We are a start-up that surveys land and power lines by lidar and carries small parcels. Hired helicopters cost too much and our multirotors land too soon, so we need an electric survey drone that takes off vertically and cruises on a fixed wing.

1. Build 60 a year, with the first aircraft in users' hands this season. Aim for a build cost under €15,000 each, and spend no more than €25,000 on tooling before the first one flies.
2. Carry 10 kg. Our sensors measure up to 160 x 300 x 120 mm high, mount on four M4 screws at 120 x 136 mm, need an 80 mm clear view straight down and take 12 V.
3. Fly 90 minutes with that payload, cruising at 21 to 25 m/s, with control and video out to 30 km.
4. Weigh 23.2 kg ready to fly without payload, and run on 44.4 V like our other equipment.
5. Span about 4.1 m. Stand no higher than 0.85 m, to go under our van's rack.
6. Come apart for the van, wings and tail without tools, with nothing longer than 1.8 m. Batteries must change without tools.
7. Take off from and land on rough ground, and survive a 3 g landing fully loaded.
8. Work at dusty sites from 0 to 40 °C. A short shower on the way home must not end the flight.
9. Let one person disarm all motors without reaching past a turning rotor.

The maker is a light-aircraft workshop that does composite, wood, metal and plastics work, in house or through local suppliers, and has electronics assembled nearby.

# The design

**What the brief comes down to**

The mass target splits into 16 kg of aircraft and 7.2 kg of batteries. Adding up the pieces in the materials chosen below gives about 26.4 kg, an estimate still to be weighed. I therefore size the structure for 36.4 kg with payload, or 357 N.

- Hover: 357 / 4 = 89 N per rotor. For control and gusts I ask 130 N of each.
- Wing at 3 g: 3 x 357 = 1,071 N.
- Landing at 3 g: with the balance point at y = 124, the front feet take 745 N together and the rear leg 326 N.

**Hovering is expensive, so hover briefly**

Four 660 mm rotors need about 5.8 kW to hover (130 A, estimated).

| Choice | Taken | Alternative | Why it loses |
|---|---|---|---|
| Lift | four fixed rotors, one cruise propeller | multirotor | 85% of 1,421 Wh at 5.8 kW lasts about 13 min |
| | | tilting rotors | saves a motor, adds tilt bearings and drives that must not jam |
| Cruise motor | in the nose | in the tail | moves the balance almost 40 mm aft, well behind the rotors' middle at y = 130 |
| Tail | two fins in a V | upright fin and tailplane | a third surface to join and wire |
| Skins | formed ABS on ribs | moulded carbon sandwich | lighter and stiffer, but 16 skins and shells need 16 laminating moulds before the first flight, where forming needs only plain routed blocks |

The last row is where the tooling limit decides. It costs mass, and the wing is softer in twist.

**Rotors that also steer**

The rotors stand 662 mm from the centreline and lean 8° outward. About 0.62 m fore or aft of the balance point, each newton of thrust then gives 0.62 x sin 8° = 0.086 N m of yaw. Drive torque alone gives 2.7 / 89 = 0.030 N m, and the rotation directions make the two add. Lift falls only 1%.

| Drive | Needs | Has |
|---|---|---|
| Lift motor, direct | 2.7 N m in hover; 2.7 x 130 / 89 = 3.9 at full thrust | 2.7 rated, 5 peak |
| Cruise motor, direct | about 1.2 N m | 2.5 rated, 4 peak |
| Aileron servo, 1:1 link | 383 Pa x 0.048 m² x 0.068 m x 0.25 = 0.3 N m | 0.7 rated, 2 stall |
| Ruddervator servo, 1:1 link | 383 x 0.030 x 0.070 x 0.25 = 0.2 N m | 0.7 rated, 2 stall |

Hover takes all of the lift motor's rated torque, so its temperature must be measured in a fully loaded hover at 40 °C; if it overheats, it must give way to a larger motor. Each lift motor runs on two 12 x 24 x 6 bearings. Its plate sits on two clamps round a 30 x 1 arm. Where the arm leaves its spigot, 130 N x 0.405 m = 53 N m gives 82 MPa in 6061. The 30 x 1.5 boom in 7075 sees 130 x 0.559 = 73 N m at its front yoke, or 80 MPa. Between the yokes, 11 mm wide slots for the leads weaken its top, and about 68 N m gives nearly 110 MPa there. The yokes hang between two 7075 ribs.

**A wing that slides apart**

A 35 x 31 carbon joiner runs through the body into both wings. Half the lift acting 0.88 m out gives 536 x 0.88 = 471 N m. Over a section modulus of 1,619 mm³ that is 291 MPa, before the wing's own weight relieves it. The tube needs mostly lengthwise plies.

The wing divides at x = 140 and 1,038. The outer panel with its projecting spar is 1.23 m long, and the body without its tail 1.61 m, from the spinner to the rear leg's foot. Sprung latches hold the joints and plugs mate as the panels go home.

**A belly that opens**

The payload cabin removes 452 mm of the lower body. Two 25 x 23 carbon longerons bridge the gap under the back. On landing, 745 N x 0.213 m, less 23 N m from the packs' inertia, leaves 136 N m at the front of the gap. At the wing joiner it has grown to 745 x 0.401 - 63 = 236 N m. Two tubes of 435 mm³ alone would see 271 MPa there; the deck and the back share the load.

The front legs are 8 mm 7075 plate. Each takes 372 N at its foot, which gives 89 N m at the lower bolt hole and 241 MPa, about half of yield. The single rear leg makes three feet, so the aircraft does not rock on rough ground.

**Pieces for sixty aircraft**

| Pieces | Material | Process | What the process asks |
|---|---|---|---|
| Body shells, wing and fin skins | ABS, 1.2 and 1 mm | vacuum forming, routing | a seam at the widest line or centre, 3 mm corners, glass tape behind seams |
| Control surface skins | ABS 0.8 mm | laser, hot fold | one constant section |
| Saddles, cabin, hatches, tail cone, tips, pods | PA12 | powder printing | thin even walls; long pieces split |
| Lamp lenses | clear resin | resin printing | open shape |
| Frames, trays, most ribs | plywood, 2 to 8 mm | laser | tabs and slots that locate themselves |
| Stringers | spruce | sawing | straight runs |
| Legs, boom ribs, motor plates | 7075 | laser | flat shapes |
| Boom tubes | 7075 | sawing, drilling, milling | dowel holes on the neutral plane |
| Arms | 6061 | sawing, drilling | straight tube |
| Firewall, gear frames | 6061 | laser | flat shapes |
| Clamps, yokes, latches | 6061 | milling | access from two sides |
| Collars, spigots, sleeves | 6061 | turning | round stock |

Spars, joiners and longerons are bought carbon tube. Motors, propellers, controllers, servos, packs and avionics are bought too.

**311 amperes, and how to stop them**

Two 22.2 V, 32 Ah packs in series give 44.4 V. The controllers limit the lift motors to 62 A each and the cruise motor to 63 A, so 4 x 62 + 63 = 311 A. Main plugs carry 350 A and the main fuse 325 A, on 25 mm² cable. Each drive is fed on 6 mm². A wing's two drives share a 16 mm² return, which carries up to 124 A through a 150 A contact. Lift leads run inside the booms and arms.

The main fuse is too big for the thinner cables: a failed controller could set its 6 mm² leads alight before it blows. So each drive has its own 80 A fuse, which holds the 62 or 63 A peak. All five stand on the power tray, within 10 mm of the plus bar's lugs, and weigh 80 g with their holders. One fuse for each wing would have to hold 124 A, twice one drive's peak, and fuses behind the root plug would need a cover in each inner wing. Instead, each lift drive's plus lead passes the root plug through an 80 A contact of its own.

The controls are tapped ahead of the main fuse, so they outlive a blown one. Pitot hoses run inside the left outer wing to a sensor at its root.

**Building and reaching inside**

1. Bond deck, frames, trays and longerons, with the gear, avionics and firewall.
2. Add the saddles, close the shells from both sides, and bolt in the rear leg.
3. Bond yokes and spigots to the booms on the bench. Lay ribs and spars in the lower wing skins, screw in the booms, then close the upper skins.
4. Slide on wings and tail, and set the latches to match.
5. Slide on the arms, then fit cabin, packs and hatches. Propellers go on last.

In service the battery hatch has two hand screws. Bus bars, fuses and power module drop out on one tray once the cabin is off. Each servo comes out with its cover.

**Check against the brief**

| Need | Verdict |
|---|---|
| 60 a year, first units this season | to be tested; the formers are plain routed blocks |
| €15,000 build, €25,000 tooling | not costed; pieces, labour and tooling must be priced before release; formed skins, printed pieces, laser-cut frames and bought tubes serve it |
| 10 kg, sensor mount, view and 12 V | mount, view and 12 V met: 160 x 400 mm floor, four M4 nuts at 120 x 136, 80 mm window, about 137 mm clear height; the 10 kg isn't shown yet: at 3 g it hangs 3 x 98 = 294 N on the printed cabin and its four M4 screws, which must be worked out and load-tested |
| 90 min with payload | missed: three minutes' hover takes 289 Wh; the remaining 919 Wh at about 755 W lasts about 73 min |
| 21 to 25 m/s | to be tested; at 21 m/s and full load the 1.26 m² wing needs a lift coefficient of 1.05, near its limit, where a gust can stall it; I set the autopilot's lowest loaded speed from the measured stall before anyone cruises with a full load, and if that comes out above 21 m/s the wing must grow |
| 30 km link | to be tested; the radio is rated for it |
| 23.2 kg | missed: about 26.4 kg estimated |
| 44.4 V | met |
| 4.1 m span, 0.85 m height | met: 4.13 m, and 0.76 m at the fin tips |
| Pieces under 1.8 m, no tools | met: longest 1.61 m, with the lift propellers turned across their booms (lengthwise they make an inner wing 1.90 m long); wings, tail and packs release by hand |
| Rough ground, 3 g landing | to be tested; leg and longeron stresses above, for evenly loaded front feet; one foot landing first could see up to twice the load, 482 MPa and close to yield, so I must work that case out; the cruise propeller, stopped upright, clears level ground by only 341 - 280 = 61 mm, and if stones or grass reach it the legs must grow |
| Dust, shower, 0 to 40 °C | to be tested; motors have only varnish and bearing shields, the regulator board needs a protective coating, which isn't in the model yet |
| Safe disarming | met: the switch is under the tail, 72 mm behind the rear rotor discs, and stops all five motors through the autopilot |

The formed and printed skins contribute to both misses. Sandwich skins are the first change to make once sales can pay for moulds. For 23.2 kg, 3.2 kg must go; 90 minutes at today's weight would need (1.5 x 755 + 289) / 0.85 = 1,672 Wh, 18% more than the packs hold. Moulds alone can't save the 3.2 kg: all 16 formed skins and shells, 2.3 m² at 1 mm and 0.6 m² at 1.2 mm, weigh only about (2.3 x 1 + 0.6 x 1.2) x 1.05 = 3.2 kg. Will you accept 26.4 kg and 73 minutes in the first aircraft, or pay for the moulds now, even past the €25,000 and perhaps past this season, to come nearer? I still have to work out how much of both gaps they close. Full thrust is still 4 x 130 x cos 8° = 515 N, 1.44 times the heavier loaded weight.

The model below still has the formed skins, which wait for your answer, and today's wing, which waits for the measured stall.

design.py (build123d, millimetres) builds the pieces and their assembly, and ends with product, the parts list, where each made piece names the folder of its shop programs. Its other words: bodies: what moves as one, the first standing still; joins: how the copies of a body hold; joints: a tree, each at 0 in the pose drawn; stops: copies that meet at the end of a range; loops: pins that close a linkage; springs: their two ends; cables: drawn only; order: each copy with the way it comes from, and how far; show: about six seconds of the product at work; carries: the load of its use; yearly: how many are made in a year; spec: the ratings, loads, sizes and flows of such a product; drives: what moves each axis; tools: tool points with their payload; balances: it walks, flies, swims or balances. Part 1 of 5:

FILE: design.py
"""Electric lift-plus-cruise VTOL survey drone. x: toward the left wing tip, y: aft, z: up.

A piece with a left and a right hand is drawn for the left (side = 1) and mirrored (side = -1).
"""

import math
from bisect import bisect
from functools import cache
from typing import NamedTuple

from build123d import *

# Spars, longerons, legs and booms are sized for these loads, with the payload aboard: 3 g on the wing, 3 g on the legs, and 130 N from each lift rotor.

LEFT, RIGHT = SIDES = 1, -1
UPPER, LOWER = FACES = 1, -1
BOND = 0.09  # epoxy line; twice this against the free face of a formed sheet
SEAM = 0.8  # gap round hatches and the cabin
JOINT_GAP = 0.2  # each side of a field joint
THIN_PLY, PLY, THICK_PLY, DOUBLER_T = 2, 3, 4, 8
PRINT_WALL, PRINT_WEB = 1.3, 2
CUTTER_R = 3  # inside corners of routed openings
LEAD_IN = 0.5
TAPE, TAPE_NOSE = (20, 0.4), 6  # glass tape behind the seams of skins and shells, and how far it reaches behind a leading edge
M3_CLEAR, M4_CLEAR, M5_CLEAR = 3.4, 4.5, 5.5
ON_BASE = (Align.CENTER, Align.CENTER, Align.MIN)
HANGING = (Align.CENTER, Align.CENTER, Align.MAX)

# ---- Fuselage
SHELL = 1.2
ROOM = SHELL + 2 * BOND  # what is bonded inside stands this far in from the outside
HULL = [  # y, half width, keel, crown, height of the widest line, fullness above and below it
    (-548, 33, 308, 374, 341, 0.55, 0.55),
    (-500, 59, 290, 402, 346, 0.56, 0.58),
    (-420, 91, 271, 436, 355, 0.58, 0.66),
    (-300, 119, 259, 472, 372, 0.60, 0.76),
    (-150, 132, 255, 500, 395, 0.62, 0.84),
    (0, 135, 256, 514, 412, 0.64, 0.88),
    (200, 135, 258, 513, 414, 0.66, 0.88),
    (420, 130, 264, 491, 402, 0.66, 0.86),
    (650, 114, 270, 463, 380, 0.64, 0.78),
    (850, 95, 276, 438, 362, 0.62, 0.70),
    (1000, 80, 281, 418, 351, 0.60, 0.64),
    (1150, 63, 287, 398, 343, 0.58, 0.58),
    (1288, 44, 292, 380, 336, 0.55, 0.55),
]
HULL_DRAFT = 0.035  # slope at which the halves meet on the centre seam
NOSE_Y, THRUST_Z = HULL[0][0], HULL[0][4]
END_Y, END_R, END_Z = HULL[-1][0], HULL[-1][1], HULL[-1][4]
TAIL_Y = 960  # the tail comes off here
TAIL_CAP_LONG, TAIL_RING, TAIL_CAP_PLUG = 44, 12, 6
TAIL_GROOVES, TAIL_GROOVE = (1, 9), (2, 1.5)  # round the cap's ring: from its rim; width and depth
FAIRING = [  # wing root fairing: x, how far it runs out ahead and behind, swelling, added depth as chord, drop of the underside
    (140, 0, 0, 0, 0, 0), (128, 9, 13, 0.6, 4, 12), (112, 26, 36, 1.4, 13, 27), (90, 52, 68, 2.2, 27, 40), (55, 90, 105, 2.8, 52, 50)]


class Hatch(NamedTuple):
    y: float  # front corner of its side seam
    z: float
    slope: float
    long: float
    corners: tuple  # radii, front and rear; 6 at least
    screws: tuple  # along the seam
    thread: float
    tilt: tuple  # how it lies in the printer


BATTERY_HATCH = Hatch(-403, 397, 14, 336, (6, 18), (12, 324), 5, (15.3, 45))
AVIONICS_HATCH = Hatch(546, 460, -7.4, 215, (6, 6), (14, 201), 4, (30, 0))
HATCH_BOSS, HATCH_RIM, SILL_RIM, SILL_BAR, SILL_TAB, SILL_T, BLIND_NUT = 13, (7, 4), 11, 15, 22, 5, (14, 1.2)
CABIN_Y, CABIN_LONG, CABIN_TOP, CABIN_CORNER = -50, 452, 419, 40
CABIN_SCREWS_Y, CABIN_SCREW_Z = (5, 347), 410
CABIN_FLOOR_Z, CABIN_FLOOR, CABIN_RIBS_Y = 274, (160, 400), (0, 80, 250, 350)
PAYLOAD_Y, PAYLOAD_SCREWS, PAYLOAD_TIES, PAYLOAD_SOCKET_Y = 159, (120, 136), (100, 310), 370
WINDOW_D, WINDOW_GLASS, WINDOW_COLLAR = 80, (86, 2), 92  # the sensor looks down through it
LUG, CABIN_PAD, FLANGE, CABIN_FLANGE = (24, 10, 18), 4, 14, 6
SPLICES_Y = (CABIN_Y - 1, 104, 252, CABIN_Y + CABIN_LONG + 1)  # shells and saddles meet here, to suit former and printer
CABIN_SPLICES_Y = (SPLICES_Y[1], 214)  # the cabin's sections meet here, to suit the printer
SHELLS = {"nose": (NOSE_Y, SPLICES_Y[0] - BOND), "aft": (SPLICES_Y[-1] + BOND, TAIL_Y - JOINT_GAP)}
SADDLE_Z, SADDLE_WEB_X, SADDLE_WEB, ROOT_WALL, TUBE_BOSS = 393, 50, (4, 48), 3, (2, 14)
ANTENNAS_Y, ANTENNA_D, ANTENNA_HIGH = (83, 848), 27, 58
SEAT_HIGH, SEAT_HOLE, SMA = 3, 12, (6.35, 0.706, 6.5)  # SMA jack: 1/4-36 thread, its pitch, its hole
CHIN_INLETS_Y, CHIN_INLET_D = (-429, -407, -385, -363), 12  # cooling air, and the key's way to the cruise controller's screws
MOTOR_INLET_Y, MOTOR_INLET = -526, (2, 16, 27)  # under the chin, ahead of the firewall: the cruise motor's cooling air; cut like the legs' slots
SCOOP_Y, SCOOP = 1255, (22, 16, 75)  # air outlet under the tail: half width, depth, length
LINK_ANTENNA_Y, LINK_ANTENNA = 1112, (12, 14, 7)  # diameter, length, neck
ARMING_Y, ARMING = 1150, (12, 20, 16)  # under the tail, where a hand reaches it from behind all rotors: barrel, its length, bezel
SHELL_TAPES = {  # along the centre seam, from frame to frame: crown or keel, and from y to y
    "Cowl tape": (UPPER, (-544, -482)), "Nose crown tape": (UPPER, (-471, -418)), "Nose keel tape": (LOWER, (-352, -282)), "Gear keel tape": (LOWER, (-136, -58)),
    "Aft crown tape": (UPPER, (410, 535)), "Aft keel tape": (LOWER, (410, 785)), "Leg keel tape": (LOWER, (795, 860))}

# Frames, trays and equipment inside the fuselage
FIREWALL_Y, FIREWALL_T, FIREWALL_TAB_X = -478, 3, 28
NOSE_FRAME_Y, MID_FRAME_Y, BAY_FRAME_Y, LATCH_FRAME_Y = -276, 540, 790, 910
FRONT_FRAME_Y, REAR_FRAME_Y, TAIL_FRAME_Y = SPLICES_Y[0] - THICK_PLY / 2, SPLICES_Y[-1] + THICK_PLY / 2, TAIL_Y - JOINT_GAP - THICK_PLY / 2
FRAME_RIM, FRAME_BAR = 16, 28
DECK_Z, BATTERY_TRAY_Z, AVIONICS_TRAY_Z = 420, 312, 350  # undersides
TAB, TAB_X = 24, 56
PACK, PACK_X, PACK_STOP = (78, 215, 100), 39, 20  # 6S 32 Ah
PACK_Y, PACK_Z = FRONT_FRAME_Y - (THICK_PLY + PACK[1]) / 2, BATTERY_TRAY_Z + THICK_PLY
PACK_BUFFER = (150, 4, 18)  # foam 6 thick, drawn as the packs squeeze it
LONGERON, LONGERON_Y, LONGERON_X, LONGERON_BOSS = (25, 23), (-157.5, 542.5), (100, 74), 8  # two carbon tubes bridge the cabin's opening
LONGERON_Z = DECK_Z + PLY + BOND + LONGERON[0] / 2
BRACKET_FROM, BRACKET_TOP, BRACKET_TAB_X = 83, 452, 100
POWER_WINDOW, POWER_WINDOW_Y, POWER_SCREWS_X, POWER_SCREWS_Y, POWER_TRAY_WIDE = (86, 346), 165, 56, (10, 300), (60, 130)
STRAPS_Y, STRAP = (-236, -112), (20, 1.5)
MAIN_PLUG_X, MAIN_PLUG_Y, MAIN_PLUG_Z, MAIN_PLUG, WAY_D = 40, -85, 450, (42, 18, 36), 22  # they mate in the hatch's opening
NOSE_WAY, FRONT_WAY = (99, 372), (76, 458)  # x and z of the holes that the cruise drive's leads pass
BUS_Y, BUS_PITCH, BUS_BAR, BUS_HOLES, BUS_BED = 285, 22, (70, 14, 6), (-27, -9, 9, 27), 5
POWER_MODULE_Y, POWER_MODULE, POLE_X, FUSE_Y, FUSE = 55, (46, 60, 18), 13, 135, (34, 76, 22)
DRIVE_FUSES_Y, WING_FUSES, WING_FUSES_X, CRUISE_FUSE, CRUISE_FUSE_X = 224, (26, 48, 20), 29, (17, 48, 20), -6  # one fuse for each drive, close to the plus bar
BOARD, BOARD_Y, BOARD_HOLES, BOARD_T, STANDOFF = (72, 100), 626, (64, 92), 1.6, 10  # its screws lie under the hatch's opening
RAILS = {"LEFT_WING": (LEFT, 0), "RIGHT_WING": (RIGHT, 0), "5V": (LEFT, 1), "12V": (RIGHT, 1), "LEFT_FIN": (LEFT, 2), "RIGHT_FIN": (RIGHT, 2)}  # a converter each: side, row
RAIL_ROWS_Y, RAIL_OUTLET, BOARD_INLET_Y = (-20.5, 4.5, 29.5), (30, -6.5), -42
BOARD_PLUG_HIGH = {"inlet": 14, "12V": 7, "servo": 11, "5V": 8.5}  # each voltage has a plug of its own series
AUTOPILOT, AUTOPILOT_Y, PAD_T = (45, 95, 32), 704, 3  # it lies crosswise
RECEIVER, RADIO, BOX_X, BOX_Y, BOX_HOLES = (44, 62, 16), (46, 76, 20), 66, 624, 44
TRAY_WINDOWS = ((446, 172, 60), (526, 150, 60), (BOARD_Y, 48, 76))  # in the avionics tray: y, width, length
COMPASS_Y, COMPASS = 755, (50, 16)
CRUISE_ESC_Y, ESC, ESC_PLUG = -385, (36, 64, 16), (28, 12, 14)
TAIL_TUBE, TAIL_SOCKET, TAIL_TUBE_Z, TAIL_TUBE_Y = (20, 18), (22, 20.1), 386, (792, 1090)  # carries the tail's weight and air loads into three frames
TAIL_PINS, TAIL_PIN = ((30, 305), (-30, 305)), (6, 24)  # they keep the tail from turning on its tube
TAIL_AIR_HOLES = ((48, 345, 28), (-48, 345, 28), (40, 386, 22), (-40, 386, 22))  # x, z, diameter
TAIL_PLUG_Z, TAIL_LATCH_Z = 356, 357

# ---- Legs
LEG_APEX, LEG_SLOPE, LEG_T, LEG_Y, LEG_WIDE = 322, 48, 8, -177, 40
LEG_TOP, LEG_BOLTS = 22, (32, 58)  # along the leg from where the two legs' planes meet
LEG_CURVE = [(95, -177, 40), (250, -208, 36), (415, -266, 22)]  # along the leg, y of its middle, width
LEG_BLOCK_Z, LEG_BLOCK_SCREW, LEG_BLOCK_THREAD, GEAR_T = (263, 303), (18, 274), 11, 3
KEEL_TUBE, KEEL_TUBE_Z, LEG_BLOCK_BORE = (16, 12), 275, 16.25  # it carries the forward rake of the legs to two frames
SLOT_CUTTER_D = 63  # a disc cutter makes the slots in the belly
LEG_SLOT, REAR_LEG_SLOT = (14, 74, 16), (4, 4.5, 16)  # the cutter's travel, half the slot's width, the cutter's axis under the keel
FOOT, FOOT_SOCKET = (22, 48, 6), (14, 2.5)
REAR_FOOT_Y, REAR_LEG_RAKE, REAR_LEG_TOP, REAR_LEG_WIDE = 1022, 24.5, 334, (22, 50)
REAR_LEG_BOLTS_Z, KEEL_Z, KEY_HOLE = (297, 322), (285, 335), 12  # its bolts come out through two holes in the right shell


# ---- Wing and fins
class Surface(NamedTuple):
    """A straight-tapered flying surface: x along the span, y aft, z = 0 its chord plane."""
    lead: float  # leading edge at x = 0
    lead_sweep: float
    trail: float
    trail_sweep: float
    upper: tuple  # per cent of the chord, at 1, 4, 9, 16 ... per cent of it; straight from the last to the trailing edge
    lower: tuple
    hinge: float  # hinge line ahead of the trailing edge
    flap: tuple  # span of the control surface
    throw: float
    tip: tuple  # x, how far the leading edge has curved back there, the trailing edge forward, and both up
    axis_z: float  # height of the tubes inside it
    web: tuple  # x at which the spar ends; y of the thickest line beyond it, where a fin has its tip web
    pegs: tuple  # y of the pegs that locate the tip

    def le(self, x):
        return self.lead + x * math.tan(math.radians(self.lead_sweep))

    def te(self, x):
        return self.trail + x * math.tan(math.radians(self.trail_sweep))

    def slope(self, face):
        heights = self.upper if face == UPPER else self.lower
        return heights[-1] / (100 - len(heights) ** 2)


WING = Surface(-28, 3.65, 394, -2.4, (2.0, 4.1, 6.1, 7.7, 8.8, 9.1, 8.3, 6.4), (1.8, 3.1, 4.0, 4.5, 4.6, 4.2), 68, (1100, 1800), 20,
               ((1872, 0, 0, 0), (1895, 6, 1, 0), (1920, 19, 3, 0.5), (1950, 41, 7, 1.5), (1980, 68, 12, 3), (2010, 99, 19, 4.5), (2040, 132, 27, 6.5), (2064, 160, 34, 8)),
               7, (1560, 160), (158, 215))
FIN_FOIL = (1.6, 3.0, 4.1, 5.0, 5.4, 5.4, 4.9, 3.8)
FIN = Surface(958, 12, 1269, 1.5, FIN_FOIL, FIN_FOIL, 70, (118, 542), 25,
              ((560, 0, 0, 0), (580, 14, 0, 0), (600, 36, 0, 0), (620, 65, 0, 0), (640, 105, 0, 0), (657, 158, 0, 0)), 0, (400, 1140), (1122, 1190))
WING_Z, FIN_Z, FIN_DIHEDRAL = 464, 346, 39.3
ROOT_X, JOINT_X, FIN_ROOT = 140, 1038, 100
SKIN, FLAP_SKIN = 1, 0.8
SKIN_ROOM = SKIN + 2 * BOND
TRAIL_EDGE = 0.8  # half the thickness of the trailing edge
RIB_TAIL = 14  # ribs end this far short of the trailing edge
FAIRING_TAIL = (7, 2.3, 1.6, 1.5, 1.5)  # the same in a fairing, in wall thicknesses, row by row
FIN_FAIRING = [(100, 0, 0, 0, 0, 0), (88, 4, 1, 0.6, 12, 0), (70, 12, 3, 1.4, 40, 0), (25, 25, 6, 2, 110, 0)]
LAMP_AT, LAMP, LAMP_TURN = (1942, 135, 4), (76, 26, 19), 38  # middle of the lens on the leading edge; its length, depth and corners
LAMP_BOARD = (36, 12)
LENS_SCREWS, LENS_BOSS, LENS_POST = (54, 1, -1), (7.6, 2), 6  # their pitch, and their seat behind and below the middle of the lens
PITOT_X, PITOT_Z, PITOT_OUT, PITOT = 1300, 0, 48, (5, 8, 45)  # probe, body, length of the body
PITOT_MOUNT, PITOT_MOUNT_BACK, AIRSPEED_SENSOR, AIRSPEED_Y = (13, 20, 14), 32, (22, 14, 12), 85
VENT_AT, VENT, VENT_HOLE = (457, 300), (10, 4, 26), 10

# Spars and ribs
SPAR_Y, REAR_SPAR_Y, PLUG_Y = 135, 235, 188
JOINER, SOCKET, MID_SPAR, OUTER_SPAR = (35, 31), (38, 35.1), (28, 25.1), (25, 22)  # carbon tubes, outside and inside
REAR_SPAR, REAR_PIN, FIN_SPAR, FIN_PIN, HINGE_TUBE = (14, 12.1), (12, 10), (14, 12), (8, 6), (10, 8)
JOINER_LONG, REAR_JOINER_LONG, MID_SPAR_FROM, OUTER_SPAR_FROM, OUTER_PIN_FROM = 958, 400, 479.8, 838, 958
REAR_JOINER_FLOAT = 0.5  # fore and aft in the saddle, until its epoxy sets; it and each wing's tubes are bonded on the same pair of jig mandrels
TIP_SPAR, TIP_SPAR_FROM = (14, 12), 1440
SLEEVE, TIP_SLEEVE, SLEEVE_LONG = (JOINER[0], MID_SPAR[0] + 0.1), (OUTER_SPAR[1] - 0.1, TIP_SPAR[0] + 0.1), 20
INNER_RIB_X, BAY_RIB_X, MID_RIB_X, OUTER_RIB_X, PITOT_RIB_X, SERVO_RIB_X, FIN_RIB_X = 400, 525, 860, 1230, PITOT_X + 8, 1490, 240
LATCH_RIBS_X, FORMERS_X = (191, 988), (296, 770, 1135, 1665, 1770)  # thin ribs that carry the latches and stiffen the skins
FIN_SPAR_Y, FIN_PIN_Y, FIN_CABLE_Y, FIN_SPAR_FROM, FIN_PIN_FROM = 1080, 1168, 1112, 22, 60
PEG_D, WEB_TAB, RIB_WEB, CABLE_HOLE = 6, 8, 6, 12
CHEEK_T, CHEEK_WEB = 2, 13  # the 7075 ribs that a boom hangs between, and their depth above and below each window
DOUBLER_Y = (106, 252)  # thick ribs at both ends of a wing's socket lead the boom's pitching moment into it and out again
STRINGER = (3, 5)  # spruce, under the upper skins
STRINGERS = {"Inner stringer": ((198, 632), (28, 45, 58, 72)), "Mid stringer": ((684, 980), (28, 45, 58, 72)), "Outer stringer": ((1043, 1558), (40, 55))}  # span, per cent of the chord
ROOT_PLUG, SMALL_PLUG, SERVO_PLUG = (46, 18, 20), (30, 12, 14), (8, 4, 14)  # bodies: wide, high, long

# Control surfaces and their links
LIP, FLAP_GAP, HINGE_BLOCK, END_PLUG, COVE = 6, 1, 10, 8, 13
HANGER_X, HANGER, HANGER_FOOT, HANGER_BORE, HANGER_SLOT = -8, (4, 8, 15), (24, 16, 2), 10.1, 75  # an aileron's middle hinge: width, neck, eye; the slot reaches so many degrees each way
CRANK, LINK, HORN_T, HORN_SLOT, HORN_EYE = 22, 80, 3, (4, 22), 5
ROD_END, ROD_END_LONG, ROD_END_THREAD, BALL_D, BALL_WIDE = (12, 4.5, 6.5), 21, 10, 7.94, 6  # M3 rod end
PUSHROD_LONG = 56
ROD_X = (HORN_T + BALL_WIDE) / 2  # plane of the pushrod beside the horn
SERVO, SERVO_AXIS, SERVO_DOWN, SERVO_EARS, SERVO_HOLES = (40.4, 20, 36.7), 10.1, 26.7, (54.5, 2.5), (49.5, 10)  # standard servo
SPLINE_D, SPLINE_TOP, SERVO_COLLAR = 5.9, 15.4, (13, 1.6)  # 25 teeth
SERVO_WINDOW_AT, SERVO_WINDOW, SERVO_POST = (-9, -73), (74, 78), (10, 8)
SERVO_PLUG_PLACE = (-48, -96)
COVER_PITCH, COVER_LAP, COVER_SEAT_Z, COVER_BOSS = (62, 64), 5, -8, 2.5
BLISTER = [(-110, 4, 6), (-107, 9, 14), (-101, 12, 20), (-92, 13, 22), (-71, 13, 22), (-50, 13, 22)]  # y, half width, depth
BLISTER_AT = (3, -11)  # x and z of its axis

# ---- Latches: x along the pull from the joint, z = 0 flush with the skin
LATCH_LONG, KEEPER_LONG, LATCH_WIDE, LATCH_DEEP, LATCH_KEY, LATCH_FLOOR = 56, 28, 24, 11, (5, 2), 9
KEY_X = JOINT_GAP + THICK_PLY + 0.1  # the key hooks behind the end rib
LEVER_WIDE, LEVER_T, LEVER_ENDS, LEVER_PLAY, HOOK_X, HOOK_DEEP, HOOK_RAMP = 16, 3, (-18, 49), 0.2, -8, 7, 5
LATCH_PIVOT, PIVOT_D, PIVOT_SEAT, PIVOT_HOLE, PIVOT_BOSS, KEEPER_POCKET = (22, -4.5), 3, 3.03, 3.1, (8, 7.5), (11, 20, 1.5)
LATCH_SPRING, LATCH_SPRING_X, SPRING_SEAT = (6, 0.6, 8, 10.5), 36, (6.5, 1)  # outside, wire, fitted and free length
LATCH_PLAY, LATCH_WALL = 0.05, 3  # at the hook, and of each half from the joint; the housing's front wall
BUFFER, BUFFER_SEAT, BUFFER_Z = (5, 5), (6, 4), -7  # rubber in the keeper presses on that wall, and keeps the hook loaded
ROOT_LATCHES_Y, JOINT_LATCH_Y = (66, 272), 264

# ---- Booms and lift drives
BOOM_X, BOOM_Z, BOOM, ARM = 662, 441, (30, 27), (30, 28)
ARM_MOUTHS_Y, ROTORS_Y, CANT = (6, 426), (-489, 748), 8
BOOM_SEAT, ARM_SEAT = 30.3, 30.1  # bores: bonded over the painted boom, and clamped on an arm
COLLAR, COLLAR_CHAMFER = (42, ARM_SEAT, 38), 2
COLLAR_SCREWS, COLLAR_SEAT, ARM_SLIT = (18, 18), (6, 4), (2, 36)  # under the axis, and apart; the head's sink, and its floor from the middle
SPIGOT, SPIGOT_FLANGE, SPIGOT_TAIL = (27.9, 24, 90), (29.8, 1.6), (26.8, 45)  # the arm's journal, the shoulder, the end in the boom
SPIGOT_NOSE = (18, 28)  # thick for the socket and the lock screw's thread: bore, length
LOCK_SCREW_AT, LOCK_HOLE, LOCK_SINK = 70, 5.6, (6, 0.5)  # from the arm's mouth; its head stands in the arm's wall as a key
DOWEL, DOWEL_HOLE, SPIGOT_DOWEL_AT, SOCKET_DOWEL = (3, 6), 3.1, 24, (10, 13)  # from the arm's mouth; behind the socket's face, and from its axis
ARM_SOCKET, ARM_SOCKET_FLANGE, ARM_PLUG, ARM_PLUG_HOLE = (17.8, 18), (27, 2), (27.7, 12), 3.2  # diameter, length
LIFT_ESC, LIFT_ESC_Y, LIFT_ESC_SCREWS, LIFT_ESC_THREAD = (27.7, 100), 140, 70, 5  # in the arm, which the rotor's wash cools
ARM_PAST, BOOM_CAP, CLAMP_PITCH = 51, (16, 12), 66
YOKE, YOKE_TOP, YOKES_Y, YOKE_SCREW_Z, YOKE_THREAD = (38, 10), 12, (70, 285), 4.5, 12
BOOM_SLOT_Y = (17.5, 292)
POD = [(6, 18.5, 18.5, 0.55), (34, 21, 26, 0.70), (80, 23, 29, 0.84), (180, 23, 29, 0.86), (290, 23, 28, 0.84), (366, 20.5, 21, 0.66),
       (426, 18.5, 18.5, 0.55)]  # y, half width, top over the boom, fullness
POD_RELIEF_Y, POD_RELIEF = 336, (46, 26)  # opens its top where it would run out thin under the wing
POD_SPLIT_Y = 97  # two lengths, to suit the printer; they slide on from the ends and meet where the wing is deepest
LEAD_SLOT, LEAD_SLOTS_Y = (28, 11), (158, 218)  # the leads' way into the boom
MOTOR_SOCKET, MOTOR_SOCKET_COLLAR, MOTOR_SOCKET_Y, MOTOR_SOCKET_HOLE = (12.9, 9), (15.6, 2.8), 19, 13  # it also keys the motor plate to the arm
CLAMP_WIDE, CLAMP_T, CLAMP_TOP, CLAMP_BOTTOM, CLAMP_EAR, CLAMP_SLIT, CLAMP_SCREW_X = 47, 12, 18, 19.5, 13, 2, 19
CLAMP_FLARE = (56, 4)  # width under the plate, and the height at which it starts to widen
MOTOR_PLATE, PLATE_SLOT = (88, 3), 9


class Motor(NamedTuple):
    """A brushless outrunner: z = 0 is its mounting face."""
    d: float
    high: float
    stator: tuple  # outside, inside, stack
    slots: int
    poles: int
    bearing: tuple  # bore, outside, width
    holes: tuple  # four M4, spacing in x and y


LIFT_MOTOR = Motor(90, 34, (81, 56, 18), 36, 42, (12, 24, 6), (40, 30))  # 6901 bearings
CRUISE_MOTOR = Motor(62, 56, (53, 28, 38), 24, 28, (10, 22, 6), (31, 31))  # 6900 bearings
MOTOR_BASE, STATOR_Z, BEARING_Z, BELL_WALL, BELL_TOP, BELL_HUB, AIR_GAP = 6, 9.5, 3, 1.5, 3, (31, 9), 0.4
PROP_CIRCLE, PROP_HUB, PROP_PILOT, PROP_WASHER = 23, (36, 7), 4, (32, 2)
LIFT_BLADE = [  # radius, leading edge ahead of the middle, chord, thickness, pitch angle, height of the leading edge
    (14, 10, 20, 5, 0, 3), (26, 12, 24, 6, 4, 6), (52, 15, 27, 6, 14, 15), (66, 16, 34, 5, 20, 16), (104, 16, 62, 5, 19, 17),
    (170, 14, 46, 4, 13, 16), (250, 12, 31, 2.6, 9, 15), (330, 9, 18, 1.4, 7, 14)]
CRUISE_HUB, CRUISE_SHAFT, ADAPTER_D = (28, 12), 8, 18
CRUISE_BLADE = [(8, 9, 18, 7, 10, 6.5), (30, 10, 21, 7, 18, 8.5), (60, 15, 33, 7, 34, 15), (100, 20, 47, 6, 29, 16), (160, 20, 43, 4.5, 21, 13),
                (220, 13, 29, 3, 16, 10), (262, 6, 14, 1.8, 13, 7), (279.5, 2, 5, 1, 12, 6)]
BACK_PLATE_Z, BACK_PLATE_T = FIREWALL_Y - NOSE_Y + 1.5, 3  # ahead of the firewall
SPINNER_R, SPINNER_SKIRT, SPINNER_LONG, SPINNER_NOSE_R, SPINNER_WALL, SPINNER_SLOT = 32, 6, 36, 6, 2, (26, 17)
BACK_PLATE = (2 * (SPINNER_R - SPINNER_WALL) - 0.1, CRUISE_SHAFT + 0.03)
SPINNER_SEAT, SPINNER_FLOOR_R, SPINNER_SINK = 27, 9, (6, 3.5)  # the shaft's end, from the spinner's rim

# ---- Standard parts
CAP_HEADS = {3: (5.5, 3, 2.5), 4: (7, 4, 3), 5: (8.5, 5, 4)}  # ISO 4762: head, height, key
BUTTON_HEADS = {3: (5.7, 1.65, 2), 4: (7.6, 2.2, 2.5), 6: (10.5, 3.3, 4)}  # ISO 7380
SUNK_HEAD = (6.72, 1.86, 2)  # ISO 10642 M3
PAN_HEADS = {2.2: (4.2, 1.83), 2.9: (5.5, 2.41)}
NUTS = {3: (5.5, 1.5), 5: (8, 6.2), 8: (13, 9.2)}  # ISO 4035 M3, ISO 7040 M5 and M8
WASHERS = {4: (4.3, 9, 0.8), 5: (5.3, 10, 1), 8: (8.4, 16, 1.6)}  # ISO 7089
THUMB_HEAD = (20, 4)  # DIN 653 M5
INSERT = (4, 5, 6)  # thread, outside, length
SPRING_WASHER = (6.1, 11.8, 1.6)  # DIN 127 B M6
CLINCH_NUT = (6.4, 0.9, 8.7, 2)  # self-clinching M5: shank, its length, body, its height
LUG_HOLE, LUGS = 6.5, {6: (11, 1, 5.6, 10, 16), 16: (11, 1.2, 8.2, 10, 20), 25: (12, 1.5, 10.5, 14, 25)}  # DIN 46234 M6, by mm2: ring, thickness, barrel, its ends
WIRE = {6: 4.3, 16: 7.2, 25: 8.7}  # ISO 6722 thin-wall cable, 150 C: mm2 of copper, outside diameter
TRUNK, WING_FEED, DRIVE_FEED = 25, 16, 6  # mm2


# ---------------------------------------------------------------- shared geometry
def sin(angle):
    return math.sin(math.radians(angle))


def cos(angle):
    return math.cos(math.radians(angle))


def tan(angle):
    return math.tan(math.radians(angle))


def atan(slope):
    return math.degrees(math.atan(slope))


def row_at(rows, at):
    """The row at any place, on smooth curves that pass through the given rows and never overshoot them."""
    rates = [[(v - u) / (b[0] - a[0]) for u, v in zip(a, b)] for a, b in zip(rows, rows[1:])]
    inner = [[2 * p * q / (p + q) if p * q > 0 else 0 for p, q in zip(a, b)] for a, b in zip(rates, rates[1:])]
    slopes = [[(3 * r - s) / 2 for r, s in zip(rates[0], inner[0])], *inner, [(3 * r - s) / 2 for r, s in zip(rates[-1], inner[-1])]]
    k = min(max(bisect([row[0] for row in rows], at) - 1, 0), len(rows) - 2)
    step = rows[k + 1][0] - rows[k][0]
    t = (at - rows[k][0]) / step
    return [(1 + 2 * t) * (1 - t) ** 2 * a + t * (1 - t) ** 2 * step * p + t * t * (3 - 2 * t) * b + t * t * (t - 1) * step * q
            for a, b, p, q in zip(rows[k], rows[k + 1], slopes[k], slopes[k + 1])]


def spaced(first, last, count):
    return [first + (last - first) * k / (count - 1) for k in range(count)]


def about(middle, size):
    return middle - size / 2, middle + size / 2


def corners(wide, long, x=0.0, y=0.0):
    return [(u, v) for u in about(x, wide) for v in about(y, long)]


def handed(part, side):
    return part if side == LEFT else part.mirror(Plane.YZ)


def slab(x=(-3000, 3000), y=(-3000, 3000), z=(-3000, 3000)):
    """All that lies between the given limits."""
    return Solid.make_box(x[1] - x[0], y[1] - y[0], z[1] - z[0], Plane((x[0], y[0], z[0])))


def patch(x=(-3000, 3000), y=(-3000, 3000)):
    """The same in a sketch."""
    return Face.make_rect(x[1] - x[0], y[1] - y[0], Plane((sum(x) / 2, sum(y) / 2, 0)))


def rod(d, start, end):
    way = Vector(end) - Vector(start)
    return Solid.make_cylinder(d / 2, way.length, Plane(start, z_dir=way))


def station(y):
    """The plane across the fuselage at y: a sketch's x is x, its y is z."""
    return Plane.XZ.offset(-y)


def hull_quarters(y, inset=0.0):
    """Control points (x, z) of the left half of the fuselage's section: crown to widest line, keel to widest line."""
    row, ahead = row_at(HULL, y), row_at(HULL, y + 1)
    _, half, keel, crown, mid, *fullness = row
    inward = [inset * math.hypot(1, b - a) for a, b in zip(row, ahead)]
    half -= inward[1]
    quarters = []
    for z, full in zip((crown - inward[3], keel + inward[2]), fullness):
        full += inset * (full - 0.55) * 2 / (half + abs(z - mid))  # keeps the wall even in the corners
        quarters.append([(0, z), (full * half, z - math.copysign(full * half * HULL_DRAFT, z - mid)), (half, mid + full * (z - mid)), (half, mid)])
    return quarters


def hull_x(y, z, inset=0.0):
    """Half the fuselage's width at that place."""
    upper, lower = hull_quarters(y, inset)
    points, low, high = upper if z > upper[-1][1] else lower, 0.0, 1.0
    for _ in range(30):
        t = (low + high) / 2
        x, height = (sum(math.comb(3, k) * t ** k * (1 - t) ** (3 - k) * p[i] for k, p in enumerate(points)) for i in (0, 1))
        low, high = (t, high) if (height > z) == (points is upper) else (low, t)
    return x


def keel(y):
    return row_at(HULL, y)[2]


def crown(y):
    return row_at(HULL, y)[3]


def on_keel(y):
    """z upward, square to the keel."""
    return Location((0, y, keel(y)), (atan((keel(y + 1) - keel(y - 1)) / 2), 0, 0))


def on_crown(y):
    return Pos(0, y, crown(y))


def quartered(quarters):
    with BuildSketch() as outline:
        with BuildLine():
            for side in SIDES:
                for points in quarters:
                    Bezier(*[(side * x, z) for x, z in points])
        make_face()
    return outline.sketch.face()


def hull_outline(y, inset=0.0):
    return quartered(hull_quarters(y, inset))


@cache
def hull(inset=0.0):
    with BuildPart() as body:
        loft([station(y) * hull_outline(y, inset) for y in spaced(NOSE_Y - 12, END_Y + 12, 61)])
    return body.part


def hull_plan(plane, first, last, inset=ROOM):
    """The outline in which a level or sloping plane meets the inside of the fuselage, between two places along its y."""
    with BuildSketch() as outline:
        with BuildLine():
            places = [(v, plane.from_local_coords((0, v))) for v in spaced(first, last, 13)]
            left, right = (Spline([(side * hull_x(p.Y, p.Z, inset), v) for v, p in places]) for side in SIDES)
            Line(left @ 0, right @ 0)
            Line(left @ 1, right @ 1)
        make_face()
    return outline.sketch


def foil_side(s, face, le, te, grow=0.0, depth=None, short=0.0, gap=0.0, drop=0.0):
    """The curve and the straight of one face of an aerofoil, in (y, z). grow moves it outward; it ends short of the trailing edge."""
    heights, chord = s.upper if face == UPPER else s.lower, te - le
    points = [Vector(le, 0)]
    for k, height in enumerate(heights, 1):
        points.append(Vector(le + chord * k * k / 100, face * (TRAIL_EDGE + (depth or chord) * height / 100 + drop * (1 - 0.5 ** k))))
    wedge = (Vector(te, face * (TRAIL_EDGE + drop)) - points[-1]).normalized()
    ways = [Vector(0, face), *[(b - a).normalized() for a, b in zip(points, points[2:])], wedge]
    points = [p + Vector(-way.Y, way.X) * face * grow for p, way in zip(points, ways)]
    points[0] += Vector(0, face * gap)
    tangents = [Vector(0, 1.1 * points[1].Y), wedge * (chord * len(heights) / 50)]
    curve = Edge.make_spline(points, tangents, parameters=list(range(len(points))), scale=False)
    return curve, Edge.make_line(points[-1], points[-1] + wedge * ((te - short - points[-1].X) / wedge.X))


def foil(s, le, te, grow=0.0, depth=None, short=0.0, drop=0.0):
    upper, lower = (foil_side(s, face, le, te, grow, depth, short, drop=drop * (face == LOWER)) for face in FACES)
    return Face(Wire([*upper, Edge.make_line(upper[1] @ 1, lower[1] @ 1), *lower]))


def foil_z(s, x, y, face, inset=0.0):
    """Height of that face of the surface over its chord plane."""
    side = Wire(foil_side(s, face, s.le(x), s.te(x), -inset))
    return side.closest_points(Edge.make_line((y, -100), (y, 100)))[0].Y


def panel(s, span, inset=0.0):
    """The solid surface between two stations, or the room inside it."""
    with BuildPart() as body:
        loft([Plane.YZ.offset(x) * foil(s, s.le(x), s.te(x), -inset, short=RIB_TAIL * (inset > 0)) for x in span], ruled=True)
    return body.part


def fairing(s, rows, inset=0.0):
    """The root of a surface, flaring into the fuselage."""
    sections = []
    le, te = s.le(rows[0][0]), s.te(rows[0][0])
    for k, (x, ahead, behind, swell, deeper, drop) in enumerate(rows):
        short, slant = inset * FAIRING_TAIL[k], inset * (k > 0) * 0.4  # walls that flare are thicker along the chord
        outline = foil(s, le - ahead + slant, te + behind, swell - inset, te - le + deeper, short, drop - slant * (drop > 0))
        sections.append(Plane.YZ.offset(x - inset * (k == 0)) * outline)
    with BuildPart() as body:
        loft(sections)
    return body.part


def blister(rows, x, z, inset=0.0):
    """A streamlined bulge along y, from rows of y, half width and depth; the room inside it runs out through its rear end."""
    with BuildPart() as body:
        for k in range(2 * len(rows) - 1):
            y, half, deep = row_at(rows, (rows[k // 2][0] + rows[(k + 1) // 2][0]) / 2)
            with BuildSketch(station(y + inset)), Locations((x, z)):
                Ellipse(half - inset, deep - inset)
        loft()
    return body.part


# ---------------------------------------------------------------- places
WING_AT = Location((0, 0, WING_Z))
FIN_AT = Location((0, 0, FIN_Z), (0, -FIN_DIHEDRAL, 0))
LEG_AT = Location((0, 0, LEG_APEX), (0, LEG_SLOPE, 0))  # x down the left leg
FORWARD, AFT, FLIP, HALF_TURN = Rotation(90, 0, 0), Rotation(-90, 0, 0), Rotation(180, 0, 0), Rotation(0, 0, 180)  # where a piece's z points
OUTWARD = Plane.YZ.location  # turns a piece's z along the span, its x aft
ROTORS_AT = [Location((BOOM_X, y, BOOM_Z), (0, CANT, 0)) * turn for y, turn in zip(ROTORS_Y, (Rotation(), HALF_TURN))]  # y toward the wing
CRUISE_AT = Pos(0, FIREWALL_Y, THRUST_Z) * FORWARD
SPAR_Z = WING_Z + WING.axis_z
SPANS = {"inner": (WING, (ROOT_X + 2 * JOINT_GAP, JOINT_X - JOINT_GAP)), "outer": (WING, (JOINT_X + JOINT_GAP, WING.tip[0][0] - BOND)),
         "fin": (FIN, (FIN_ROOT + BOND, FIN.tip[0][0] - BOND))}
CHEEKS_X = about(BOOM_X, YOKE[0] + CHEEK_T)
COVER_SCREWS = corners(*COVER_PITCH, *SERVO_WINDOW_AT)


def hatch_place(hatch):
    """On the plane of a hatch's side seams, y aft along them."""
    return Location((0, hatch.y, hatch.z), (hatch.slope, 0, 0))


def in_printer(hatch):
    """From that frame to the one in which the hatch and its sill are drawn."""
    return Rotation(0, hatch.tilt[1], 0) * Rotation(hatch.tilt[0], 0, 0)


def hatch_seats(hatch):
    """Where the heads of its screws bear, in that frame: the spine's greatest height under a head, to the next half millimetre."""
    def spine(along):
        high = 0.0
        for _ in range(8):
            point = (hatch_place(hatch) * Pos(0, along, high)).position
            high += crown(point.Y) - point.Z
        return high
    return [(0, along, math.ceil(2 * max(map(spine, about(along, THUMB_HEAD[0])))) / 2) for along in hatch.screws]


def hinge_place(s):
    """The middle of the hinge line; x along it."""
    x = sum(s.flap) / 2
    upper = TRAIL_EDGE + s.hinge * s.slope(UPPER)
    return Location((x, s.te(x) - s.hinge, upper - flap_wedge(s)[1] * math.hypot(1, s.slope(UPPER))), (0, 0, s.trail_sweep))


def flap_droop(s):
    """The angle between the chord plane and the middle plane of the control surface."""
    return (atan(s.slope(UPPER)) - atan(s.slope(LOWER))) / 2


def flap_place(s):
    return hinge_place(s) * Rotation(-flap_droop(s), 0, 0)


def flap_wedge(s):
    """Half the control surface's wedge angle, and the radius of its nose."""
    slopes = [s.slope(face) for face in FACES]
    return sum(map(atan, slopes)) / 2, (2 * TRAIL_EDGE + s.hinge * sum(slopes)) / sum(math.hypot(1, slope) for slope in slopes)


def flap_high(s, y, inset):
    """Half the height of the wedge, at y behind the hinge line."""
    half, nose = flap_wedge(s)
    return (nose - inset) / cos(half) - y * tan(half)


def flap_long(s):
    return s.flap[1] - s.flap[0]


def latch_place(x, y):
    """A latch in the top of the wing, in the wing's frame."""
    ahead, behind = (foil_z(WING, x, edge, UPPER) for edge in about(y, LATCH_WIDE))
    return Location((x, y, (ahead + behind) / 2), (atan((behind - ahead) / LATCH_WIDE), 0, 0))


def tail_latch_place():
    ahead, behind = (hull_x(TAIL_Y + d, TAIL_LATCH_Z) for d in (-LATCH_LONG, KEEPER_LONG))
    taper = atan((ahead - behind) / (LATCH_LONG + KEEPER_LONG))
    return Plane((hull_x(TAIL_Y, TAIL_LATCH_Z) - 0.4, TAIL_Y, TAIL_LATCH_Z), (sin(taper), -cos(taper), 0), (cos(taper), sin(taper), 0)).location


def flat_place(x, y, face):
    """On the flat rear part of one face of the wing, z upward."""
    slope, sweep = face * WING.slope(face), tan(WING.trail_sweep)
    return Plane((x, y, face * TRAIL_EDGE + slope * (WING.te(x) - y)), (1, 0, slope * sweep), (-slope * sweep, slope, 1)).location


def nut_barrel(d):
    return d + 1.5


def rear_leg_y(z):
    return REAR_FOOT_Y - z * tan(REAR_LEG_RAKE)


def cabin_screw_x(y):
    """The face on which the cabin's pad and the saddle's lug meet."""
    return round(hull_x(y, CABIN_SCREW_Z)) - CABIN_PAD


ROOT_LATCHES_AT = [latch_place(ROOT_X + JOINT_GAP, y) for y in ROOT_LATCHES_Y]
JOINT_LATCH_AT = latch_place(JOINT_X, JOINT_LATCH_Y) * HALF_TURN
TAIL_LATCH_AT = tail_latch_place()
VENT_PLACE = flat_place(*VENT_AT, UPPER)
LAMP_PLACE = Location(LAMP_AT, (0, 0, LAMP_TURN))
LENS_SEATS = [LAMP_PLACE * Pos(x, *LENS_SCREWS[1:]) * FORWARD for x in about(0, LENS_SCREWS[0])]
REAR_LEG_Y = rear_leg_y(keel(rear_leg_y(KEEL_Z[0])))  # where it leaves the belly
GEAR_FRAMES_Y = about(LEG_Y, LEG_WIDE + GEAR_T)
BRACKET_Y = LONGERON_Y[0] + THICK_PLY / 2
LONGERON_WAY = Vector(LONGERON_X[1] - LONGERON_X[0], LONGERON_Y[1] - LONGERON_Y[0])
LONGERON_AT = Plane((sum(LONGERON_X) / 2, sum(LONGERON_Y) / 2, LONGERON_Z), LONGERON_WAY, (0, 0, 1)).location
CABIN_FLOOR_Y = CABIN_Y + CABIN_LONG / 2
PAYLOAD_NUTS = corners(*PAYLOAD_SCREWS, y=PAYLOAD_Y)
POWER_SCREWS = [(side * POWER_SCREWS_X, y) for y in POWER_SCREWS_Y for side in SIDES]
POWER_FEET = [(x, y) for x, middle in ((POLE_X, FUSE_Y), (0, POWER_MODULE_Y)) for y in about(middle, BOX_HOLES)]
KEEL_HOLES = [(rear_leg_y(z), z) for z in REAR_LEG_BOLTS_Z]


# ---------------------------------------------------------------- fuselage shells
@cache
def fuselage(inset=0.0):
    """The fuselage with its wing root fairings, or the room inside it."""
    root = WING_AT * fairing(WING, FAIRING, inset)
    with BuildPart() as body:
        add(hull(inset))
        add([handed(root, side) for side in SIDES])
    return body.part


def hatch_opening(hatch, gap=0.0):
    """Seen from the side, in (y, z)."""
    with BuildSketch() as opening:
        with Locations((gap, gap)):
            Rectangle(hatch.long - 2 * gap, 90, align=Align.MIN)
        for corner, radius in zip(opening.vertices().group_by(Axis.Y)[0].sort_by(Axis.X), hatch.corners):
            fillet(opening.vertices().sort_by_distance(corner)[0], radius - gap)
    return Location((hatch.y, hatch.z), hatch.slope) * opening.sketch.face()


def cabin_outline(grow=0.0):
    """Seen from the side, in (y, z)."""
    with BuildSketch() as outline:
        with Locations((CABIN_Y + CABIN_LONG / 2, CABIN_TOP + grow)):
            Rectangle(CABIN_LONG + 2 * grow, 200, align=(Align.CENTER, Align.MAX))
        fillet(outline.vertices().group_by(Axis.Y)[-1], CABIN_CORNER + grow)
    return outline.sketch.face()


def tail_latch_notch():
    """Seen from the side, in (y, z)."""
    with BuildSketch() as notch:
        with Locations((TAIL_Y - LATCH_LONG - 0.3, TAIL_LATCH_Z)):
            RectangleRounded(LATCH_LONG + 12, LATCH_WIDE + 0.6, CUTTER_R, align=(Align.MIN, Align.CENTER))
    return notch.face()


def belly_slot(y, slot, grow=0.0):
    """What the disc cutter takes out of the belly, on both sides of the seam."""
    with BuildPart() as sweep:
        with BuildSketch(Plane.YZ), Locations((y, keel(y) - slot[2])):
            SlotCenterToCenter(slot[0], SLOT_CUTTER_D + 2 * grow)
        extrude(amount=slot[1] + grow, both=True)
    return sweep.part


def make_shell(name, side):
    with BuildPart() as shell:
        add(fuselage())
        add(slab((BOND, ROOT_X), SHELLS[name]), mode=Mode.INTERSECT)
        add(fuselage(SHELL), mode=Mode.SUBTRACT)
        with BuildSketch(Plane.YZ):
            add(hatch_opening(BATTERY_HATCH) if name == "nose" else [hatch_opening(AVIONICS_HATCH), tail_latch_notch()])
        extrude(amount=ROOT_X, mode=Mode.SUBTRACT)
        if name == "nose":
            add([belly_slot(LEG_Y, LEG_SLOT), belly_slot(MOTOR_INLET_Y, MOTOR_INLET)], mode=Mode.SUBTRACT)
            with Locations([on_keel(y) for y in CHIN_INLETS_Y]):
                Cylinder(CHIN_INLET_D / 2, 10, mode=Mode.SUBTRACT)
        else:
            add(belly_slot(REAR_LEG_Y, REAR_LEG_SLOT), mode=Mode.SUBTRACT)
            with Locations(on_crown(ANTENNAS_Y[1])):
                Cylinder(SEAT_HOLE / 2, 10, mode=Mode.SUBTRACT)
            if side == RIGHT:
                add([rod(KEY_HOLE, (0, y, z), (ROOT_X, y, z)) for y, z in KEEL_HOLES], mode=Mode.SUBTRACT)
    return handed(shell.part, side)


def make_shell_tape(name):
    """Laps both shells inside their seam."""
    face, span = SHELL_TAPES[name]
    with BuildPart() as tape:
        add(slab(about(0, TAPE[0]), span, sorted((THRUST_Z, THRUST_Z + face * 300))))
        add(hull(ROOM), mode=Mode.INTERSECT)
        add(hull(ROOM + TAPE[1]), mode=Mode.SUBTRACT)
    return tape.part


def make_belly_panel():
    """Closes the slot between the front legs."""
    with BuildPart() as cover:
        add(hull())
        add(belly_slot(LEG_Y, LEG_SLOT, -2 * BOND), mode=Mode.INTERSECT)
        add(hull(PRINT_WALL) - slab(about(0, LEG_WIDE), about(LEG_Y, LEG_WIDE / 2), (0, LEG_BLOCK_Z[0])), mode=Mode.SUBTRACT)
        inboard = (LEG_APEX - LEG_T / 2 / cos(LEG_SLOPE) - LEG_BLOCK_Z[0]) / tan(LEG_SLOPE)
        add(slab(about(0, 2 * inboard)), mode=Mode.INTERSECT)
    return cover.part


def make_hatch(hatch):
    lying = in_printer(hatch)
    into = lying * hatch_place(hatch).inverse()
    wide, thick = HATCH_RIM
    within_rim = lying * extrude(hull_plan(Plane(hatch_place(hatch)), wide, hatch.long - wide, wide), 100, (0, 0, 1))
    with BuildPart() as lid:
        extrude(into * (Plane.YZ * hatch_opening(hatch, SEAM)), ROOT_X, both=True)
        add(into * hull(), mode=Mode.INTERSECT)
        add(into * hull(thick), mode=Mode.SUBTRACT)
        add(into * hull(PRINT_WALL) & within_rim, mode=Mode.SUBTRACT)
        for _, along, high in hatch_seats(hatch):
            with Locations(lying * Pos(0, along)):
                Cylinder(HATCH_BOSS / 2, high, align=ON_BASE)
                Cylinder(hatch.thread / 2 + 0.3, high + 2, align=ON_BASE, mode=Mode.SUBTRACT)
            with Locations(lying * Pos(0, along, high)):
                Cylinder(HATCH_BOSS / 2 - LEAD_IN, 2, align=ON_BASE, mode=Mode.SUBTRACT)
    return lid.part


def keeper_block():
    """The printed stock round a latch keeper."""
    return slab((-KEEPER_LONG - PRINT_WEB, 2), about(0, LATCH_WIDE + 2 * PRINT_WEB), (-LATCH_DEEP - LATCH_KEY[1] - PRINT_WEB, 10))


def keeper_pocket(grow=BOND):
    """Room for a latch keeper and its key, open upward."""
    wide = about(0, LATCH_WIDE + 2 * grow)
    with BuildPart() as pocket:
        add(slab((-KEEPER_LONG - grow, 2), wide, (-LATCH_DEEP - grow, 10)))
        add(slab((-KEY_X - LATCH_KEY[0] - grow, -KEY_X + grow), wide, (-LATCH_DEEP - LATCH_KEY[1] - grow, 0)))
    return pocket.part

def make_saddle(k):
    """The fuselage's back between the wings, front (0), middle (1) or rear (2): it carries the sockets and the cabin."""
    span, deck_top = (SPLICES_Y[k] + BOND * (k > 0), SPLICES_Y[k + 1]), DECK_Z + PLY
    tubes = [(y, size[0], slack) for y, size, slack in ((SPAR_Y, SOCKET, 0), (REAR_SPAR_Y, REAR_PIN, REAR_JOINER_FLOAT)) if span[0] < y < span[1]]
    lugs = [(cabin_screw_x(y), y) for y in CABIN_SCREWS_Y if span[0] < y < span[1]]
    latches = [WING_AT * at for at in ROOT_LATCHES_AT if span[0] < at.position.Y < span[1]]
    inside = [
        slab((ROOT_X - ROOT_WALL, ROOT_X + 1), z=(deck_top + 1, 600)),
        *[slab(about(SADDLE_WEB_X, SADDLE_WEB[0]), about(y, SADDLE_WEB[1]), (deck_top + BOND, 600)) for y, *_ in tubes],
        *[rod(d + 2 * (TUBE_BOSS[0] + slack), (ROOT_X - TUBE_BOSS[1], y, SPAR_Z), (ROOT_X + 1, y, SPAR_Z)) for y, d, slack in tubes],
        *[at * keeper_block() for at in latches],
        *[slab((x - LUG[1], ROOT_X + 1), about(y, LUG[0]), (CABIN_TOP, deck_top + LUG[2] / 2)) for x, y in lugs]]
    with BuildPart() as room:
        add(fuselage(PRINT_WALL))
        add(slab(y=(span[0] + PRINT_WEB, span[1] - PRINT_WEB)), mode=Mode.INTERSECT)
        add(hull(FLANGE) & slab(y=(span[0] - 1, span[1] + 1)))
        add(slab(about(0, 2 * ROOT_X - 6), z=(0, deck_top + BOND)) & hull(PRINT_WALL + 0.3))
        add([handed(feature, side) for feature in inside for side in SIDES], mode=Mode.SUBTRACT)
    with BuildPart() as saddle:
        add(fuselage())
        add(slab(y=span, z=(SADDLE_Z, 600)), mode=Mode.INTERSECT)
        extrude(Plane.YZ * cabin_outline(SEAM), ROOT_X, both=True, mode=Mode.SUBTRACT)
        add(room.part, mode=Mode.SUBTRACT)
        for side in SIDES:
            for x, y in lugs:
                add(handed(slab((x - LUG[1], x), about(y, LUG[0]), (CABIN_SCREW_Z - LUG[2] / 2, deck_top)), side))
                add(handed(rod(INSERT[1], (x - LUG[1], y, CABIN_SCREW_Z), (x, y, CABIN_SCREW_Z)), side), mode=Mode.SUBTRACT)
            for at in latches:
                add(handed(at * keeper_pocket(), side), mode=Mode.SUBTRACT)
        for y, d, slack in tubes:
            with BuildSketch(Plane.YZ), Locations((y, SPAR_Z)):
                if slack:
                    SlotCenterToCenter(2 * slack, d + 2 * BOND)
                else:
                    Circle(d / 2 + BOND)
            extrude(amount=ROOT_X + 1, both=True, mode=Mode.SUBTRACT)
        if span[0] < PLUG_Y < span[1]:
            add(slab(y=about(PLUG_Y, ROOT_PLUG[0] + 2 * BOND), z=about(SPAR_Z, ROOT_PLUG[1] + 2 * BOND)), mode=Mode.SUBTRACT)
        if span[0] < ANTENNAS_Y[0] < span[1]:
            with Locations(on_crown(ANTENNAS_Y[0]) * Pos(Z=SEAT_HIGH)):
                Cylinder(ANTENNA_D / 2, SEAT_HIGH + PRINT_WEB + 1, align=HANGING)
                Hole(SMA[2] / 2, 10)
    return saddle.part


def make_cabin(k):
    """The payload cabin's front (0), middle (1) or rear (2) section."""
    joints = (CABIN_Y, *CABIN_SPLICES_Y, CABIN_Y + CABIN_LONG)
    span = joints[k] + BOND * (k > 0), joints[k + 1]
    pads = [(cabin_screw_x(y), y) for y in CABIN_SCREWS_Y if span[0] < y < span[1]]
    has_window = span[0] < PAYLOAD_Y < span[1]
    with BuildPart() as room:
        add(hull(PRINT_WALL))
        if has_window:
            add(rod(WINDOW_COLLAR, (0, PAYLOAD_Y, 0), (0, PAYLOAD_Y, CABIN_FLOOR_Z)), mode=Mode.SUBTRACT)
        add([slab(y=about(y, 2 * PRINT_WALL), z=(0, CABIN_TOP - CABIN_CORNER)) for y in (joints[0], joints[-1])], mode=Mode.SUBTRACT)
        add([slab(y=about(y, 2 * PRINT_WEB)) - hull(CABIN_FLANGE) for y in joints[1:-1]], mode=Mode.SUBTRACT)
        add([slab(y=about(y, PRINT_WEB), z=(0, CABIN_FLOOR_Z)) for y in CABIN_RIBS_Y], mode=Mode.SUBTRACT)
        for x, y in pads:
            add([handed(slab((x, ROOT_X), about(y, LUG[0]), (CABIN_SCREW_Z - LUG[2] / 2, 600)), side) for side in SIDES], mode=Mode.SUBTRACT)
    with BuildPart() as cabin:
        extrude(Plane.YZ * cabin_outline(), ROOT_X, both=True)
        add(slab(y=span), mode=Mode.INTERSECT)
        add(hull(), mode=Mode.INTERSECT)
        add(room.part, mode=Mode.SUBTRACT)
        for x, y in pads:
            with Locations(*[Plane((side * (x + CABIN_PAD - 1), y, CABIN_SCREW_Z), z_dir=(side, 0, 0)) for side in SIDES]):
                Cylinder(BUTTON_HEADS[4][0] / 2 + 1, CABIN_PAD, align=ON_BASE, mode=Mode.SUBTRACT)
                Hole(M4_CLEAR / 2, CABIN_PAD)
        if has_window:
            with Locations((0, PAYLOAD_Y, CABIN_FLOOR_Z)):
                CounterBoreHole(WINDOW_D / 2, WINDOW_GLASS[0] / 2 + 0.2, WINDOW_GLASS[1] + 0.3, CABIN_FLOOR_Z - keel(PAYLOAD_Y) + 1)
    return cabin.part


def make_cabin_floor():
    """The sensor is screwed down over the window; other loads are tied to the corner holes."""
    with BuildPart() as floor:
        with BuildSketch():
            with Locations((0, CABIN_FLOOR_Y)):
                RectangleRounded(*CABIN_FLOOR, 10)
                with GridLocations(*PAYLOAD_TIES, 2, 2):
                    Circle(WAY_D / 2, mode=Mode.SUBTRACT)
            with Locations((0, PAYLOAD_Y)):
                Circle(WINDOW_D / 2, mode=Mode.SUBTRACT)
            with Locations(*PAYLOAD_NUTS):
                Circle(nut_barrel(4) / 2 + BOND, mode=Mode.SUBTRACT)
        extrude(amount=PLY)
    return floor.part


def scoop(inset=0.0):
    half, deep, long = SCOOP
    rows = [(SCOOP_Y - long * share, half * wide, deep * high) for share, wide, high in ((1, 0.3, 0.2), (0.7, 0.7, 0.6), (0.35, 0.95, 0.9), (0, 1, 1))]
    return blister([(y, wide, high + 8) for y, wide, high in rows], 0, keel(SCOOP_Y) + 8, inset)


def make_tail_cone():
    front = TAIL_Y + JOINT_GAP
    seats = [(on_keel(LINK_ANTENNA_Y), LINK_ANTENNA[0], LINK_ANTENNA[2]), (on_keel(ARMING_Y), ARMING[2], ARMING[0])]  # the boss and its hole
    tubes = [(FIN_SPAR[0], FIN_SPAR_FROM, FIN_SPAR_Y), (FIN_PIN[0], FIN_PIN_FROM, FIN_PIN_Y)]
    inside = [
        *[FIN_AT * rod(d + 2 * PRINT_WEB, (start - FIN_SPAR_FROM, y, 0), (FIN_ROOT + 1, y, 0)) for d, start, y in tubes],
        TAIL_LATCH_AT * keeper_block()]
    with BuildPart() as room:
        add(hull(PRINT_WALL))
        add([handed(FIN_AT * fairing(FIN, FIN_FAIRING, PRINT_WALL), side) for side in SIDES])
        add(slab(y=(front + ROOT_WALL, END_Y - TAIL_CAP_PLUG)), mode=Mode.INTERSECT)
        add([handed(feature, side) for feature in inside for side in SIDES], mode=Mode.SUBTRACT)
        add(slab(y=about(FIN_SPAR_Y, PRINT_WEB), z=(FIN_Z, 600)), mode=Mode.SUBTRACT)
        add([rod(2 * TAIL_PIN[0], (x, front, z), (x, front + TAIL_PIN[1] / 2 + PRINT_WEB, z)) for x, z in TAIL_PINS], mode=Mode.SUBTRACT)
        for first, last in ((front, front + TUBE_BOSS[1]), (TAIL_TUBE_Y[1] - TUBE_BOSS[1], TAIL_TUBE_Y[1] + PRINT_WEB)):
            add(rod(TAIL_TUBE[0] + 2 * TUBE_BOSS[0], (0, first, TAIL_TUBE_Z), (0, last, TAIL_TUBE_Z)), mode=Mode.SUBTRACT)
        for at, boss, _ in seats:
            with Locations(at):
                Cylinder(boss / 2, 2 * LINK_ANTENNA[2], mode=Mode.SUBTRACT)
    with BuildPart() as cone:
        add(hull())
        add([handed(FIN_AT * fairing(FIN, FIN_FAIRING), side) for side in SIDES])
        add(slab(y=(front, END_Y)), mode=Mode.INTERSECT)
        add(scoop())
        for at, boss, _ in seats:
            with Locations(at * Pos(Z=-1)):
                Cylinder(boss / 2, PRINT_WEB, align=ON_BASE)
        add(room.part, mode=Mode.SUBTRACT)
        add(scoop(PRINT_WALL), mode=Mode.SUBTRACT)
        add(rod(2 * (END_R - ROOT_WALL), (0, END_Y - TAIL_CAP_PLUG - 1, END_Z), (0, END_Y + 1, END_Z)), mode=Mode.SUBTRACT)
        holes = [*[FIN_AT * rod(d + 2 * BOND, (start, y, 0), (FIN_ROOT + 1, y, 0)) for d, start, y in tubes],
                 FIN_AT * rod(CABLE_HOLE, (FIN_ROOT - 5, FIN_CABLE_Y, 0), (FIN_ROOT + 1, FIN_CABLE_Y, 0)), TAIL_LATCH_AT * keeper_pocket()]
        add([handed(hole, side) for hole in holes for side in SIDES], mode=Mode.SUBTRACT)
        add([rod(TAIL_PIN[0] + BOND, (x, front, z), (x, front + TAIL_PIN[1] / 2, z)) for x, z in TAIL_PINS], mode=Mode.SUBTRACT)
        extrude(station(front) * tail_joint_openings(), ROOT_WALL + 1, dir=(0, 1, 0), mode=Mode.SUBTRACT)
        add(rod(TAIL_TUBE[0] + 2 * BOND, (0, front, TAIL_TUBE_Z), (0, TAIL_TUBE_Y[1], TAIL_TUBE_Z)), mode=Mode.SUBTRACT)
        for at, _, hole in seats:
            with Locations(at):
                Cylinder(hole / 2 + BOND, 3 * LINK_ANTENNA[2], mode=Mode.SUBTRACT)
    return cone.part


def tail_joint_openings():
    """The plug, and the cooling air's way to the scoop."""
    with BuildSketch() as openings:
        with Locations((0, TAIL_PLUG_Z)):
            Rectangle(SMALL_PLUG[0] + 2 * BOND, SMALL_PLUG[1] + 2 * BOND)
        for x, z, d in TAIL_AIR_HOLES:
            with Locations((x, z)):
                Circle(d / 2)
    return openings.sketch


def make_tail_cap():
    """Closes the tail cone; z aft."""
    dome, plug = TAIL_CAP_LONG - TAIL_RING, END_R - ROOT_WALL - BOND
    with BuildPart() as cap:
        with BuildSketch(Plane.XZ):
            with BuildLine():
                outer = EllipticalCenterArc((0, TAIL_RING), END_R - 1, dome, arc_size=90)
                inner = EllipticalCenterArc((0, TAIL_RING), plug - PRINT_WALL, dome - PRINT_WALL, arc_size=90)
                Polyline(outer @ 0, (END_R, TAIL_RING - 1), (END_R, 0), (plug, 0), (plug, LEAD_IN - TAIL_CAP_PLUG), (plug - LEAD_IN, -TAIL_CAP_PLUG),
                         (plug - PRINT_WALL, -TAIL_CAP_PLUG), inner @ 0)
                Line(inner @ 1, outer @ 1)
            make_face()
            add([patch(about(END_R, 2 * TAIL_GROOVE[1]), about(z, TAIL_GROOVE[0])) for z in TAIL_GROOVES], mode=Mode.SUBTRACT)
        revolve()
    return cap.part
